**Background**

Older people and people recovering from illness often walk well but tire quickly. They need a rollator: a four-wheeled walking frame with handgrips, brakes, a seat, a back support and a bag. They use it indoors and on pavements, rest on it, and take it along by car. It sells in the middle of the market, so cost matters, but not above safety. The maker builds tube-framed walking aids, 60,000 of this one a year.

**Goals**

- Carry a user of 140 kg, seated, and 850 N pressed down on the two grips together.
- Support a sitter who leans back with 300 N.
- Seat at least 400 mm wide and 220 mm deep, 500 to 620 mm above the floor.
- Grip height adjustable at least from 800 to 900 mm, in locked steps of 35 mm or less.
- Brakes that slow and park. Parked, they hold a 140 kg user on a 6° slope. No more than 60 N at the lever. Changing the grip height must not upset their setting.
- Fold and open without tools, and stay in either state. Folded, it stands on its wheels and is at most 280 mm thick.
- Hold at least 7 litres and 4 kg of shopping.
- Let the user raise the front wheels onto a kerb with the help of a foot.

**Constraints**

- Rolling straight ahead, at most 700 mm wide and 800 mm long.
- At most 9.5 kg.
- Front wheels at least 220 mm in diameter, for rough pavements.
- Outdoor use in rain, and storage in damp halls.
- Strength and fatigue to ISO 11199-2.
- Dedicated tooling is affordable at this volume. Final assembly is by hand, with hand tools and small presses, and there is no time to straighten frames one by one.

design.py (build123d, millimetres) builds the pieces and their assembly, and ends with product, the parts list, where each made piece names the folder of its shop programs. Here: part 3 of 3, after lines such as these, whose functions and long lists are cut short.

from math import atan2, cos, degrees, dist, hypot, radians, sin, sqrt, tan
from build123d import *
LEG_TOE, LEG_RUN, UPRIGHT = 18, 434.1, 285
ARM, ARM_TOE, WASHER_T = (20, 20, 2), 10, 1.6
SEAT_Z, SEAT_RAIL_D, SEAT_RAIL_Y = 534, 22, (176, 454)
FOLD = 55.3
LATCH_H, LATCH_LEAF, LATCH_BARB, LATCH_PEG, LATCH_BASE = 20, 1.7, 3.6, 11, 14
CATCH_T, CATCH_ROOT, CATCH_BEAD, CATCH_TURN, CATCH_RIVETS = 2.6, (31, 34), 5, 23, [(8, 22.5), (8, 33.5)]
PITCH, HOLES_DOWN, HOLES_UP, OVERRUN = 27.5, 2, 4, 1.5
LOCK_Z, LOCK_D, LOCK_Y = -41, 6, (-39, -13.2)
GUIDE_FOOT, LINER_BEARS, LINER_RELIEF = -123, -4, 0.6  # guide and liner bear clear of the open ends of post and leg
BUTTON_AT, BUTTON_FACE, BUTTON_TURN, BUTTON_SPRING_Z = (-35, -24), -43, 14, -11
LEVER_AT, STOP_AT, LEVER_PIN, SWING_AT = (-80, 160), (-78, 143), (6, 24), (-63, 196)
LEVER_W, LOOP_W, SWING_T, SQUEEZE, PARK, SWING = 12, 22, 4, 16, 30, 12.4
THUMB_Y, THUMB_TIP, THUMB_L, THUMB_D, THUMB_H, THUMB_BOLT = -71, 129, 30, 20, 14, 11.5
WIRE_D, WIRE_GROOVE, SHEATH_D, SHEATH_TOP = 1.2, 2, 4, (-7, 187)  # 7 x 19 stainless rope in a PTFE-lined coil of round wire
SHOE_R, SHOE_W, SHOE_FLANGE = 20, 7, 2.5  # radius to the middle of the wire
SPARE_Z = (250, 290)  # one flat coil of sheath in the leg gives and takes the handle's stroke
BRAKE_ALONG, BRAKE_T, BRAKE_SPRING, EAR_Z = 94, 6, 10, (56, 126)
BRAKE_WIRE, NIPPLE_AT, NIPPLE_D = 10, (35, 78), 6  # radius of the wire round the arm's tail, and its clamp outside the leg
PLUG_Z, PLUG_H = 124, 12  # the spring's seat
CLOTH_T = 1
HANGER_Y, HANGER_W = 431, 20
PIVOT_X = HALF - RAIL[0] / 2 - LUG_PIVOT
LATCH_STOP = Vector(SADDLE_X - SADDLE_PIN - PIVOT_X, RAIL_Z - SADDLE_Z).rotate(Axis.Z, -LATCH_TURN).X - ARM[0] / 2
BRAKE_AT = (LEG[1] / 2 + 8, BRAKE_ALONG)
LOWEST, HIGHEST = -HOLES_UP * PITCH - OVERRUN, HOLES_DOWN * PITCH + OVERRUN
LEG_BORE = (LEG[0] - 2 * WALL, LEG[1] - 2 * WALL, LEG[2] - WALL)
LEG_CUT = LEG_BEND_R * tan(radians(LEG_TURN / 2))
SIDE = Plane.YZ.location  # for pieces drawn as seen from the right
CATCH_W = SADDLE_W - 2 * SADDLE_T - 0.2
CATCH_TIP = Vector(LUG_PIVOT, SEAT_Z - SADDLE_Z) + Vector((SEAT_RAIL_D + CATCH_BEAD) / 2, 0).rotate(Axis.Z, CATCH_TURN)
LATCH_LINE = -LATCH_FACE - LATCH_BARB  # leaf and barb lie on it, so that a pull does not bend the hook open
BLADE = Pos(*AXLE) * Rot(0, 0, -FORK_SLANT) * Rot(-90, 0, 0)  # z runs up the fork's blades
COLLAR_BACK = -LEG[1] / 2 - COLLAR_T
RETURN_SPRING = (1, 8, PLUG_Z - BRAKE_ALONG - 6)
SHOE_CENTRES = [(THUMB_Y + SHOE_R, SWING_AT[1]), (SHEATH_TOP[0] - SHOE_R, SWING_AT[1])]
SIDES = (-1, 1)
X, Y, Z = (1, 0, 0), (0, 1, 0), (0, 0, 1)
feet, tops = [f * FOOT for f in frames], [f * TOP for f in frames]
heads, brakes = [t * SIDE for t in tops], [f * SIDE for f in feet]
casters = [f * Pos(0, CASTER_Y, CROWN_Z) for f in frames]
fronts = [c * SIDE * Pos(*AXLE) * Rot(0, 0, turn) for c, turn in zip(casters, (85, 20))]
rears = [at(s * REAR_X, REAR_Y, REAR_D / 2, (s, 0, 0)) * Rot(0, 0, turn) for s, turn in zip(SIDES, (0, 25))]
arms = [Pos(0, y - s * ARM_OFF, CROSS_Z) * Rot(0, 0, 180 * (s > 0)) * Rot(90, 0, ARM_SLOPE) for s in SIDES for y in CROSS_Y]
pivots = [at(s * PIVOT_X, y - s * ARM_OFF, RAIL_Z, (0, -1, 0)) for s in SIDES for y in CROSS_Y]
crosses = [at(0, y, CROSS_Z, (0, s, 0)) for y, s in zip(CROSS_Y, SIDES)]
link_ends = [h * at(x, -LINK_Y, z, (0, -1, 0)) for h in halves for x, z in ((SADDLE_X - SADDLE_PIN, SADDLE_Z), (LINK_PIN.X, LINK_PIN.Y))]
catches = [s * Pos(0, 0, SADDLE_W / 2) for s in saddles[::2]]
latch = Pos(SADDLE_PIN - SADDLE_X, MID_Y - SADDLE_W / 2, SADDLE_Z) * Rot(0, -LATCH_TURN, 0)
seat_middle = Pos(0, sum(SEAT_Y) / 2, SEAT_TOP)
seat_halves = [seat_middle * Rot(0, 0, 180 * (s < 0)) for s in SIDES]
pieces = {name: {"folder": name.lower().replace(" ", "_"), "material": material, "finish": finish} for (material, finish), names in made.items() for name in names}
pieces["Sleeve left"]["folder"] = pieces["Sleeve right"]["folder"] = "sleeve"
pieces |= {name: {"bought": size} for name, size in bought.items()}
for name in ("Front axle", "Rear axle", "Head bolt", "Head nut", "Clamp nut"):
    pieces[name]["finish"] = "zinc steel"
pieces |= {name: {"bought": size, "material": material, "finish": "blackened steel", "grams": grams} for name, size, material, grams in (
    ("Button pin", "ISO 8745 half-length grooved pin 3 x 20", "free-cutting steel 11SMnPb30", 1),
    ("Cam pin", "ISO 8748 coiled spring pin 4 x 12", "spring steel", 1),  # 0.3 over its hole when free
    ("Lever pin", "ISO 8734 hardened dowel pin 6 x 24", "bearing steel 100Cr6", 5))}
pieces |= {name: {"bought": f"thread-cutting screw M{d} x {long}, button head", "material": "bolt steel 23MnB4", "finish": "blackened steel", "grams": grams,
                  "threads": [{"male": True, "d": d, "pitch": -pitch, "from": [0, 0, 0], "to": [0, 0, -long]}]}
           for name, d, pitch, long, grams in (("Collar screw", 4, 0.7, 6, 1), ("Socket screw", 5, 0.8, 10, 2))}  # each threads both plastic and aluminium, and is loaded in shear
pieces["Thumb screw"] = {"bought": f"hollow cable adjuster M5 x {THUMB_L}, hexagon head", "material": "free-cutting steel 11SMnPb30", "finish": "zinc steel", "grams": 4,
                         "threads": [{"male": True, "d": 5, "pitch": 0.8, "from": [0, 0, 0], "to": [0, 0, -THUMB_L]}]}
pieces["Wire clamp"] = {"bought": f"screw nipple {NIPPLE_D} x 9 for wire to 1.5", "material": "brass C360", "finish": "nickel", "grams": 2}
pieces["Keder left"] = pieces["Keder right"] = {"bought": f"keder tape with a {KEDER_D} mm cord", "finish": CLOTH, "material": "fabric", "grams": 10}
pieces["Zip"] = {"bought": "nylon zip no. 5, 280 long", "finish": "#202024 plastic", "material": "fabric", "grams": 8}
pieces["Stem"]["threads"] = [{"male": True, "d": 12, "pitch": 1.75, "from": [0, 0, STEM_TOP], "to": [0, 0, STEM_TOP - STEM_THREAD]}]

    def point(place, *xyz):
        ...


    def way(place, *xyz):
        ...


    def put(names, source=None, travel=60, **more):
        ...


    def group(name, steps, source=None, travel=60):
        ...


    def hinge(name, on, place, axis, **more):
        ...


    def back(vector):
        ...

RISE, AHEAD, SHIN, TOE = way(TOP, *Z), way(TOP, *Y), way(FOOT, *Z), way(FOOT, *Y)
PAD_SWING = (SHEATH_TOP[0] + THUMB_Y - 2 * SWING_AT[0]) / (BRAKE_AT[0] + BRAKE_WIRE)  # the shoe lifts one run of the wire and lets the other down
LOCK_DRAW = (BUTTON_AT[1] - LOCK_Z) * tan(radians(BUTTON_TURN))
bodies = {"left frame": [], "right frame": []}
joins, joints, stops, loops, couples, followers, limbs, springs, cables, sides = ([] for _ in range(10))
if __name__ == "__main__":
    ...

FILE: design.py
    for i, (s, side) in enumerate(zip(SIDES, ("left", "right"))):
        def one(name):
            return f"{name}-{i + 1}"

        def own(name, count, first=0):
            return [f"{name}-{first + i * count + k + 1}" for k in range(count)]

        frame, brace, link, caster, handle, button, bolt, lever, swing, brake = (
            f"{side} {part}" for part in ("frame", "brace", "link", "caster", "handle", "button", "lock pin", "lever", "swing link", "brake"))
        out, inward, head, foot, upper = [s, 0, 0], [-s, 0, 0], heads[i], brakes[i], one("Upper tube")
        front_in, front_out, rear_in, rear_out = (own(f"Wheel bearing {ring}", 2, first) for first in (0, 4) for ring in ("inner", "outer"))
        swivel_in, swivel_out = own("Swivel bearing inner", 2), own("Swivel bearing outer", 2)
        (frame_bolt, tab_bolt), (frame_nut, tab_nut), (frame_washer, tab_washer) = (
            (f"{name}-{2 * i + 1}", f"{name}-{4 - 2 * i}") for name in ("Link bolt", "Link nut", "Link washer"))
        trapped_nut, locking_nut = own("Thumb nut", 2)
        knob, rear_nut = f"Thumb wheel-{i + 3}", f"Axle nut-{i + 3}"
        post, guides, liners = ("Post-1", "Post right-1")[i], own("Post guide", 2), own("Post liner", 2)
        bodies[frame] += [upper, *map(one, ("Leg", "Lower rail", "Socket", "Bearing sleeve", "Socket screw", "Rear hub spacer", "Leg spacer", "Rear axle", "Pedal", "Pedal spacer",
                                            "Rail catch", "Collar", "Button pin", "Button spring", "Brake bolt", "Brake nut", "Spring seat", "Plug screw", "Brake spring")),
                          *[c for name in ("Lug", "Saddle", "Catch rivet", "Brake ear", "Pivot bolt", "Pivot nut", "Collar screw", "Post liner") for c in own(name, 2)],
                          *own("Pivot washer", 4), *swivel_out, *rear_in, rear_nut, frame_bolt, frame_nut, frame_washer]
        bodies |= {
            brace: [*own("Brace arm", 2), *map(one, ("Seat rail", "Link tab", "Rail cap", "Bag stop")), *own("Cap screw", 2), tab_bolt, tab_nut, tab_washer],
            link: [one("Link")],
            caster: [*map(one, ("Fork", "Stem", "Stem nut", "Stem spacer", "Front hub spacer", "Front axle", "Axle nut")), *own("Fork spacer", 2), *swivel_in, *front_in],
            f"{side} front wheel": [one("Front centre"), one("Front tyre"), *front_out],
            f"{side} rear wheel": [one("Rear centre"), one("Rear tyre"), one("Hub cap"), *rear_out],
            handle: [post, *guides, *map(one, ("Swing pin", "Head right", "Head left", "Mount", "Grip", "Reflector", "Thumb wheel", "Thumb screw",
                                               "Locking wheel", "Strap clamp", "Clamp screw", "Clamp nut")), knob, trapped_nut, locking_nut,
                     *own("Post bolt", 2), *own("Head bolt", 2), *own("Head nut", 4), *own("Lever pin", 2), *own("Strap rivet", 3)],
            button: [one("Button")], bolt: [one("Lock pin"), one("Draw pin")],
            lever: [one("Lever"), *own("Cam pin", 2)], swing: [one("Swing link"), one("Wire shoe")],
            brake: [*map(one, ("Brake arm", "Wire clamp", "Brake pad", "Pad screw", "Pad nut"))]}
        welds = [(one("Leg"), upper), (one("Leg"), one("Lower rail")), (one("Socket"), upper), (one("Socket"), one("Lower rail")),  # TIG in T4; aged to T6 after welding, then coated
                 *[(c, one(tube)) for name, tube in (("Lug", "Lower rail"), ("Saddle", "Upper tube"), ("Brake ear", "Leg")) for c in own(name, 2)],  # aged with the side frame
                 *[(c, one("Seat rail")) for c in own("Brace arm", 2)], (one("Link tab"), f"Brace arm-{3 * i + 1}")]  # TIG in T4; aged to T6 after welding, then coated
        pressed = [*[(ring, one(seat)) for rings, seat in ((front_out, "Front centre"), (rear_out, "Rear centre"), (swivel_out, "Bearing sleeve"))
                     for ring in rings],  # each pair is also shut in between its shoulders and the nut
                   *[(guide, post) for guide in guides], *[(pin, one("Lever")) for pin in own("Cam pin", 2)],
                   *[(one(a), one(b)) for a, b in (("Bearing sleeve", "Socket"), ("Hub cap", "Rear centre"), ("Button pin", "Collar"), ("Draw pin", "Lock pin"))]]
        moulded = [(one("Front tyre"), one("Front centre")), (one("Rear tyre"), one("Rear centre")), (one("Fork"), one("Stem")),
                   (one("Thumb wheel"), one("Thumb screw")), (knob, one("Clamp screw")), (one("Locking wheel"), locking_nut), (one("Wire shoe"), one("Swing link"))]
        joins += [[*pair, kind] for kind, pairs in (("weld", welds), ("press", pressed), ("overmould", moulded)) for pair in pairs]
        joins += [[one("Strap clamp"), post, "clamp"], [one("Grip"), one("Head right"), "snap"], [one("Reflector"), one("Grip"), "snap"]]
        joints += [
            hinge(link, frame, link_ends[2 * i], Y),
            hinge(caster, frame, casters[i], Z),
            hinge(f"{side} front wheel", caster, fronts[i], X),
            hinge(f"{side} rear wheel", frame, rears[i], X),
            hinge(button, frame, head * Pos(*BUTTON_AT), back(X), range=[0, BUTTON_TURN]),
            {"name": bolt, "type": "slide", "on": frame, "moves": bolt, "at": point(head, BUTTON_AT[0], LOCK_Z, 0), "axis": back(AHEAD),
             "range": [0, LOCK_DRAW]},
            {"name": handle, "type": "slide", "on": frame, "moves": handle, "at": point(tops[i], 0, 0, 0), "axis": RISE, "range": [LOWEST, HIGHEST],
             "after": {bolt: LOCK_DRAW}, "holds_by": [one("Lock pin"), post]},
            hinge(lever, handle, head * Pos(*LEVER_AT), back(X), range=[-PARK, SQUEEZE], holds_by=[own("Cam pin", 2)[1], one("Swing link")]),
            hinge(swing, handle, head * Pos(*SWING_AT), X, range=[0, SWING]),
            hinge(brake, frame, foot * Pos(*BRAKE_AT), back(X), range=[0, SWING * PAD_SWING])]
        stops += [{"joint": handle, "at": HIGHEST, "between": [guides[0], liners[0]]},
                  {"joint": handle, "at": LOWEST, "between": [one("Strap clamp"), one("Collar")]},
                  *[{"joint": lever, "at": end, "between": [one("Lever"), own("Lever pin", 2)[1]]} for end in (-PARK, SQUEEZE)],
                  {"joint": button, "at": BUTTON_TURN, "between": [one("Button"), one("Collar")]}]
        loops += [{"between": [link, f"{('right', 'left')[i]} brace"], "at": point(link_ends[2 * i + 1], 0, 0, 0), "axis": Y},
                  {"type": "slot", "between": [button, bolt], "at": point(head, BUTTON_AT[0], LOCK_Z, 0), "axis": X, "along": RISE}]
        limbs += [{"name": f"{side} catch", "of": one("Rail catch"), "range": [0, 8], "axis": way(catches[i], *back(Z)),
                   "box": [[CATCH_TIP.X - CATCH_BEAD / 2 - 0.4, CATCH_ROOT[1] + 2, -CATCH_W], [CATCH_TIP.X + CATCH_BEAD, CATCH_TIP.Y + CATCH_BEAD, CATCH_W]],
                   "at": point(catches[i], CATCH_ROOT[0] + CATCH_T / 2, CATCH_ROOT[1] + 2, 0)}]
        followers += [{"joint": swing, "between": [one("Swing link"), *own("Cam pin", 2)], "toward": -1},
                      {"joint": f"{side} catch", "between": [f"{side} catch", f"Seat rail-{2 - i}"], "toward": -1}]
        couples += [{"follows": brake, "drive": swing, "ratio": PAD_SWING, "cable": True}]
        springs += [{"copy": one("Button spring"), "from": [frame, point(head, COLLAR_BACK + 2, BUTTON_SPRING_Z, 0)], "to": [button, point(head, BUTTON_FACE + 2.2, BUTTON_SPRING_Z, 0)]},
                    {"copy": one("Brake spring"), "from": [frame, point(foot, BRAKE_SPRING, PLUG_Z, 0)], "to": [brake, point(foot, BRAKE_SPRING, PLUG_Z - RETURN_SPRING[2], 0)]}]
        down, wall, lay, (low, high) = back(SHIN), (LEG_BORE[1] - SHEATH_D) / 2, SHEATH_D / 2 + 0.2, SPARE_Z
        sheath = [[handle, point(head, *SHEATH_TOP, 0), back(RISE)], [handle, point(head, 0, GUIDE_FOOT, 0), back(RISE)],
                  [frame, point(head, 0, LEG_CUT - UPRIGHT, -lay), back(RISE)],
                  *[[frame, point(foot, *spot), toward] for spot, toward in (
                      ((-wall, LEG_RUN - LEG_CUT, -lay), down), ((-wall, low, -lay), down), ((0, low - wall, -lay), TOE), ((wall, low, 0), SHIN), ((wall, high, 0), SHIN),
                      ((0, high + wall, lay), back(TOE)), ((-wall, high, lay), down), ((-wall, low - wall, lay), down), ((-BRAKE_WIRE, PLUG_Z + 4, 0), down))]]
        (rear, top), (front, _) = SHOE_CENTRES
        cables += [{"d": SHEATH_D, "finish": "black plastic", "through": sheath},
                   {"d": WIRE_D, "finish": "stainless steel", "through": [
                       *[[handle, point(head, THUMB_Y, z, 0), RISE] for z in (THUMB_TIP - THUMB_L - 3.5, THUMB_TIP)],
                       *[[swing, point(head, *spot, 0), toward] for spot, toward in (
                           ((rear - SHOE_R, top), RISE), ((rear, top + SHOE_R), AHEAD), ((front, top + SHOE_R), AHEAD), ((front + SHOE_R, top), back(RISE)))],
                       *sheath, [brake, point(foot, -BRAKE_WIRE, BRAKE_ALONG, 0), down], [brake, point(foot, 0, BRAKE_ALONG - BRAKE_WIRE, 0), TOE],
                       [brake, point(foot, *NIPPLE_AT, 0), TOE]]}]

        def wheel(kind, inner, outer, axis):
            return [put(one(f"{kind} centre")), put(one(f"{kind} tyre"), in_place="poured"), put([inner[0], outer[0]], back(axis), 20),
                    put(one(f"{kind} hub spacer"), axis), put([inner[1], outer[1]], axis, 30)]

        sides.append([  # the fork, thumb wheels and locking wheel are moulded over their inserts, not slid on
            put(one("Leg")), put(one("Lower rail"), Y), put(one("Socket"), Y), put(upper, Y), put(own("Lug", 2), inward), put(own("Saddle", 2), inward), put(own("Brake ear", 2), TOE),
            *group(caster, [
                put(one("Stem")), put(one("Fork"), back(Z), 80),
                *group(f"{side} sleeve", [put(one("Bearing sleeve")), put([swivel_in[0], swivel_out[0]], back(Z), 20), put(one("Stem spacer"), Z),
                                          put([swivel_in[1], swivel_out[1]], Z, 20)], Z, 80),
                put(one("Stem nut"), Z), *group(f"{side} front wheel", wheel("Front", front_in, front_out, X), way(SIDE * BLADE, 0, 0, -1), 180),
                put(own("Fork spacer", 2), way(SIDE * BLADE, 0, 0, -1), 40), put(one("Front axle"), X, 90), put(one("Axle nut"), back(X))], back(Z), 70),
            put(one("Socket screw"), inward),
            *group(handle, [
                put(post), put([guides[0], liners[0]], X), put([guides[1], liners[1]], back(X)), put(one("Collar"), RISE, 250), put(one("Strap clamp"), RISE, 90),
                put(one("Head left"), back(X)), put([*own("Lever pin", 2), one("Swing pin"), trapped_nut], X),
                *group(lever, [put(one("Lever")), put(own("Cam pin", 2), X, 20),
                               *group(swing, [put(one("Swing link")), put(one("Wire shoe"), in_place="poured")], AHEAD)], X),
                put(one("Head right"), X), put(one("Mount"), out), put(own("Head nut", 4), inward), put(own("Post bolt", 2) + own("Head bolt", 2), out),
                put(one("Grip"), back(AHEAD), 120), put(one("Reflector"), back(AHEAD)),
                *group(f"{side} thumb screw", [put(one("Thumb screw")), put(one("Thumb wheel"), back(RISE)),
                                               *group(f"{side} locking wheel", [put(locking_nut), put(one("Locking wheel"), back(RISE))], RISE)], back(RISE)),
                put(one("Clamp nut"), inward), *group(f"{side} knob", [put(one("Clamp screw")), put(knob, out)], out)], RISE, 140),
            put(own("Collar screw", 2), X), put(one("Button spring"), back(AHEAD)),
            *group(button, [put(one("Button")), put(one("Lock pin"), AHEAD), put(one("Draw pin"), X, 20)], back(AHEAD)), put(one("Button pin"), X),
            # the sheath now hangs out of the leg's foot: it is coiled, set in the spring seat, and pushed up with it
            *group(f"{side} spring", [put(one("Spring seat")), put(one("Brake spring"), back(SHIN))], back(SHIN), 160), put(one("Plug screw"), TOE),
            *group(brake, [put(one("Brake arm")), put(one("Wire clamp"), inward), put(one("Brake pad"), out), put(one("Pad screw"), out), put(one("Pad nut"), inward)], TOE, 70),
            put(one("Brake bolt"), out), put(one("Brake nut"), inward),
            *group(f"{side} pedal", [put(one("Pedal")), put(one("Pedal spacer"), out)], back(SHIN)), put(one("Rear axle"), inward, 80), put(one("Leg spacer"), out),
            *group(f"{side} rear wheel", wheel("Rear", rear_in, rear_out, out), out, 80), put(rear_nut, out), put(one("Hub cap"), out)])

    def every(name, count):
        return [f"{name}-{k + 1}" for k in range(count)]

    def brace_steps(i):
        return [put(f"Seat rail-{i + 1}"), put([f"Brace arm-{2 * i + 1}", f"Brace arm-{2 * i + 2}"], way(arms[2 * i], -1, 0, 0)),
                put(f"Link tab-{i + 1}", way(arms[2 * i], *Y)), put(f"Rail cap-{i + 1}", back(Y)), put(f"Cap screw-{2 * i + 1}", back(Y))]

    sides[0][7:7] = [put("Fold latch-1", back(Y), 20), put("Link nut-5", X, 30), put("Link bolt-5", back(Y), 30)]
    bodies["right brace"] += every("Cross bolt", 2) + every("Cross nut", 2) + every("Cross washer", 2)
    panels, covers, hangers = (every(name, 2) for name in ("Seat panel", "Cushion cover", "Bag hanger"))
    sleeves, keders = ([f"{name} {side}-1" for side in ("left", "right")] for name in ("Sleeve", "Keder"))
    bodies["left brace"] += [sleeves[1], keders[1]]
    bodies["right brace"] += [sleeves[0], keders[0]]
    bodies |= {"left seat": [panels[0], "Cushion-1", covers[0]], "right seat": [panels[1], "Cushion-2", covers[1], "Fold tape-1", "Lift strap-1"]}
    bodies["bag"] = ["Bag gusset-1", "Bag pocket-1", *every("Bag panel", 2), *every("Zip", 2), *hangers]
    joins += [[a, b, "sew"] for a, others in (*[(panel, [sleeve, cover, "Fold tape-1"]) for panel, sleeve, cover in zip(panels, sleeves, covers)],
                                              *[(sleeve, [cord]) for sleeve, cord in zip(sleeves, keders)], ("Lift strap-1", covers),
                                              ("Backstrap-1", ["Back pad-1"]), ("Bag panel-1", ["Bag pocket-1"]),
                                              ("Bag pocket-1", ["Zip-1"]), ("Bag gusset-1", [*every("Bag panel", 2), *hangers, "Zip-2"])) for b in others]

    product = {
        "name": "Side-folding four-wheel rollator",
        "yearly": 60000,
        "pieces": pieces, "bodies": bodies, "joins": joins,
        "joints": [hinge("left brace", "left frame", pivots[0], back(Y), range=[0, FOLD], holds_by=["Rail catch-1", "Seat rail-2"], lifted=True),  # by the seat's strap
                   hinge("right brace", "left brace", crosses[0], Y), hinge("right frame", "right brace", pivots[2], Y), *joints,
                   *[hinge(seat, brace, half * Pos(PIVOT_X, 0, -CLOTH_T / 2), Y, flexes=sleeve)
                     for seat, brace, half, sleeve in zip(("left seat", "right seat"), ("right brace", "left brace"), seat_halves, sleeves)],
                   # the bag's loops hang behind the bag stops, and are spread by hand to pass them; being cloth it may stay on when the frame folds
                   {"name": "bag", "type": "slide", "on": "left frame", "moves": "bag", "at": [PIVOT_X, HANGER_Y, SEAT_Z], "axis": Y, "range": [0, 200],
                    "loose": True, "holds_by": [hangers[1], "Bag stop-1"]}],
        "stops": [{"joint": "left brace", "at": 0, "between": ["Seat rail-2", "Saddle-1"]}, {"joint": "left brace", "at": FOLD, "between": ["Brace arm-1", "latch"]}, *stops],
        "loops": [*loops, {"between": ["left seat", "right seat"], "at": point(seat_middle, 0, 0, CLOTH_T), "axis": Y}],
        "couples": couples, "springs": springs, "cables": cables,
        "limbs": [*limbs, {"name": "latch", "of": "Fold latch-1", "box": [[LATCH_BASE, -12, -LATCH_H], [LATCH_STOP + 2 * ARM[0], 0, LATCH_H]],
                           "at": point(latch, LATCH_BASE, LATCH_LINE, 0), "axis": way(latch, *Z), "range": [0, 9]}],
        "followers": [*followers, {"joint": "latch", "between": ["latch", "Brace arm-1"], "toward": -1}],
        "slings": [*[[c, "left seat", "right seat"] for c in ("Fold tape-1", "Lift strap-1")], *[[c, "left handle", "right handle"] for c in ("Backstrap-1", "Back pad-1")]],
        "bends": [*[["Backstrap-1", rail] for rail in every("Seat rail", 2) + keders],  # the rising rails push the cloth forward
                  [hangers[0], "Bag stop-2"], [hangers[1], "Bag stop-1"]],

        "rolls": {"along": Y, "wheels": [[f"{side} {end.lower()} wheel", f"{end} tyre-{i + 1}"] for i, side in enumerate(("left", "right")) for end in ("Front", "Rear")]},

        "order": [
            *group("left brace", brace_steps(0)), *group("right brace", brace_steps(1), way(arms[2], *X), 560),
            put(every("Cross washer", 2), Z), put("Cross bolt-1", back(Y)), put("Cross bolt-2", Y), put("Cross nut-1", Y, 20), put("Cross nut-2", back(Y), 20),
            *group("left side", sides[0], [-1, 0, -1], 110), *group("right side", sides[1], [1, 0, -1], 110),
            put(every("Pivot washer", 8), Z, 30), put(every("Pivot bolt", 4), back(Y), 45), put(every("Pivot nut", 4), Y, 20),
            put("Rail catch-1", X, 40), put("Rail catch-2", back(X), 40), put(every("Catch rivet", 4), Y, 45),
            put(every("Link", 2), back(Z), 60), put(every("Link washer", 4), back(Z), 40),
            put("Link nut-1", X, 30), put("Link nut-3", back(X), 30), put(["Link nut-2", "Link nut-4"], Z, 30),
            put(["Link bolt-1", "Link bolt-4"], Y, 18), put(["Link bolt-2", "Link bolt-3"], back(Y), 18),
            *group("seat", [put("Fold tape-1"), put(panels, Z), put(sleeves, back(Z)), put(keders, Y, 300), put(every("Cushion", 2), Z), put(covers, Z),
                            put("Lift strap-1", Z)], Y, 300),
            *group("backstrap", [put("Backstrap-1"), put("Back pad-1", back(AHEAD))], AHEAD), put(every("Strap rivet", 6), X, 20),
            *group("bag", [put("Bag gusset-1"), put("Zip-2", Z), put("Bag panel-1", back(Y)), put("Bag panel-2", Y), put("Bag pocket-1", back(Y)), put("Zip-1", back(Y)),
                           put(hangers, Y, 150)], Y, 180),
            put(every("Bag stop", 2), Y, 20), put(["Cap screw-2", "Cap screw-4"], Y, 30)],
        "carries": [{"on": panels, "newtons": 1560}],
        "show": [{"move": {"roll": 250}, "seconds": 1.5}, {"move": {"left lever": SQUEEZE, "right lever": SQUEEZE}, "seconds": 0.5},
                 {"move": {"left lever": -PARK, "right lever": -PARK}, "seconds": 0.7}, {"move": {"left lever": 0, "right lever": 0}, "seconds": 0.4},
                 {"move": {"left button": BUTTON_TURN, "right button": BUTTON_TURN}, "seconds": 0.3},
                 {"move": {"left handle": HOLES_DOWN * PITCH, "right handle": HOLES_DOWN * PITCH}, "seconds": 0.6},
                 {"move": {"left button": 0, "right button": 0}, "seconds": 0.3}, {"move": {"bag": 200}, "seconds": 0.5}, {"move": {"left brace": FOLD}, "seconds": 1.6}],
        "spec": {"size": [760, 634, None], "grams": 8700, "loads": [{"on": grip, "newtons": 475, "way": back(Z)} for grip in every("Grip", 2)]}}
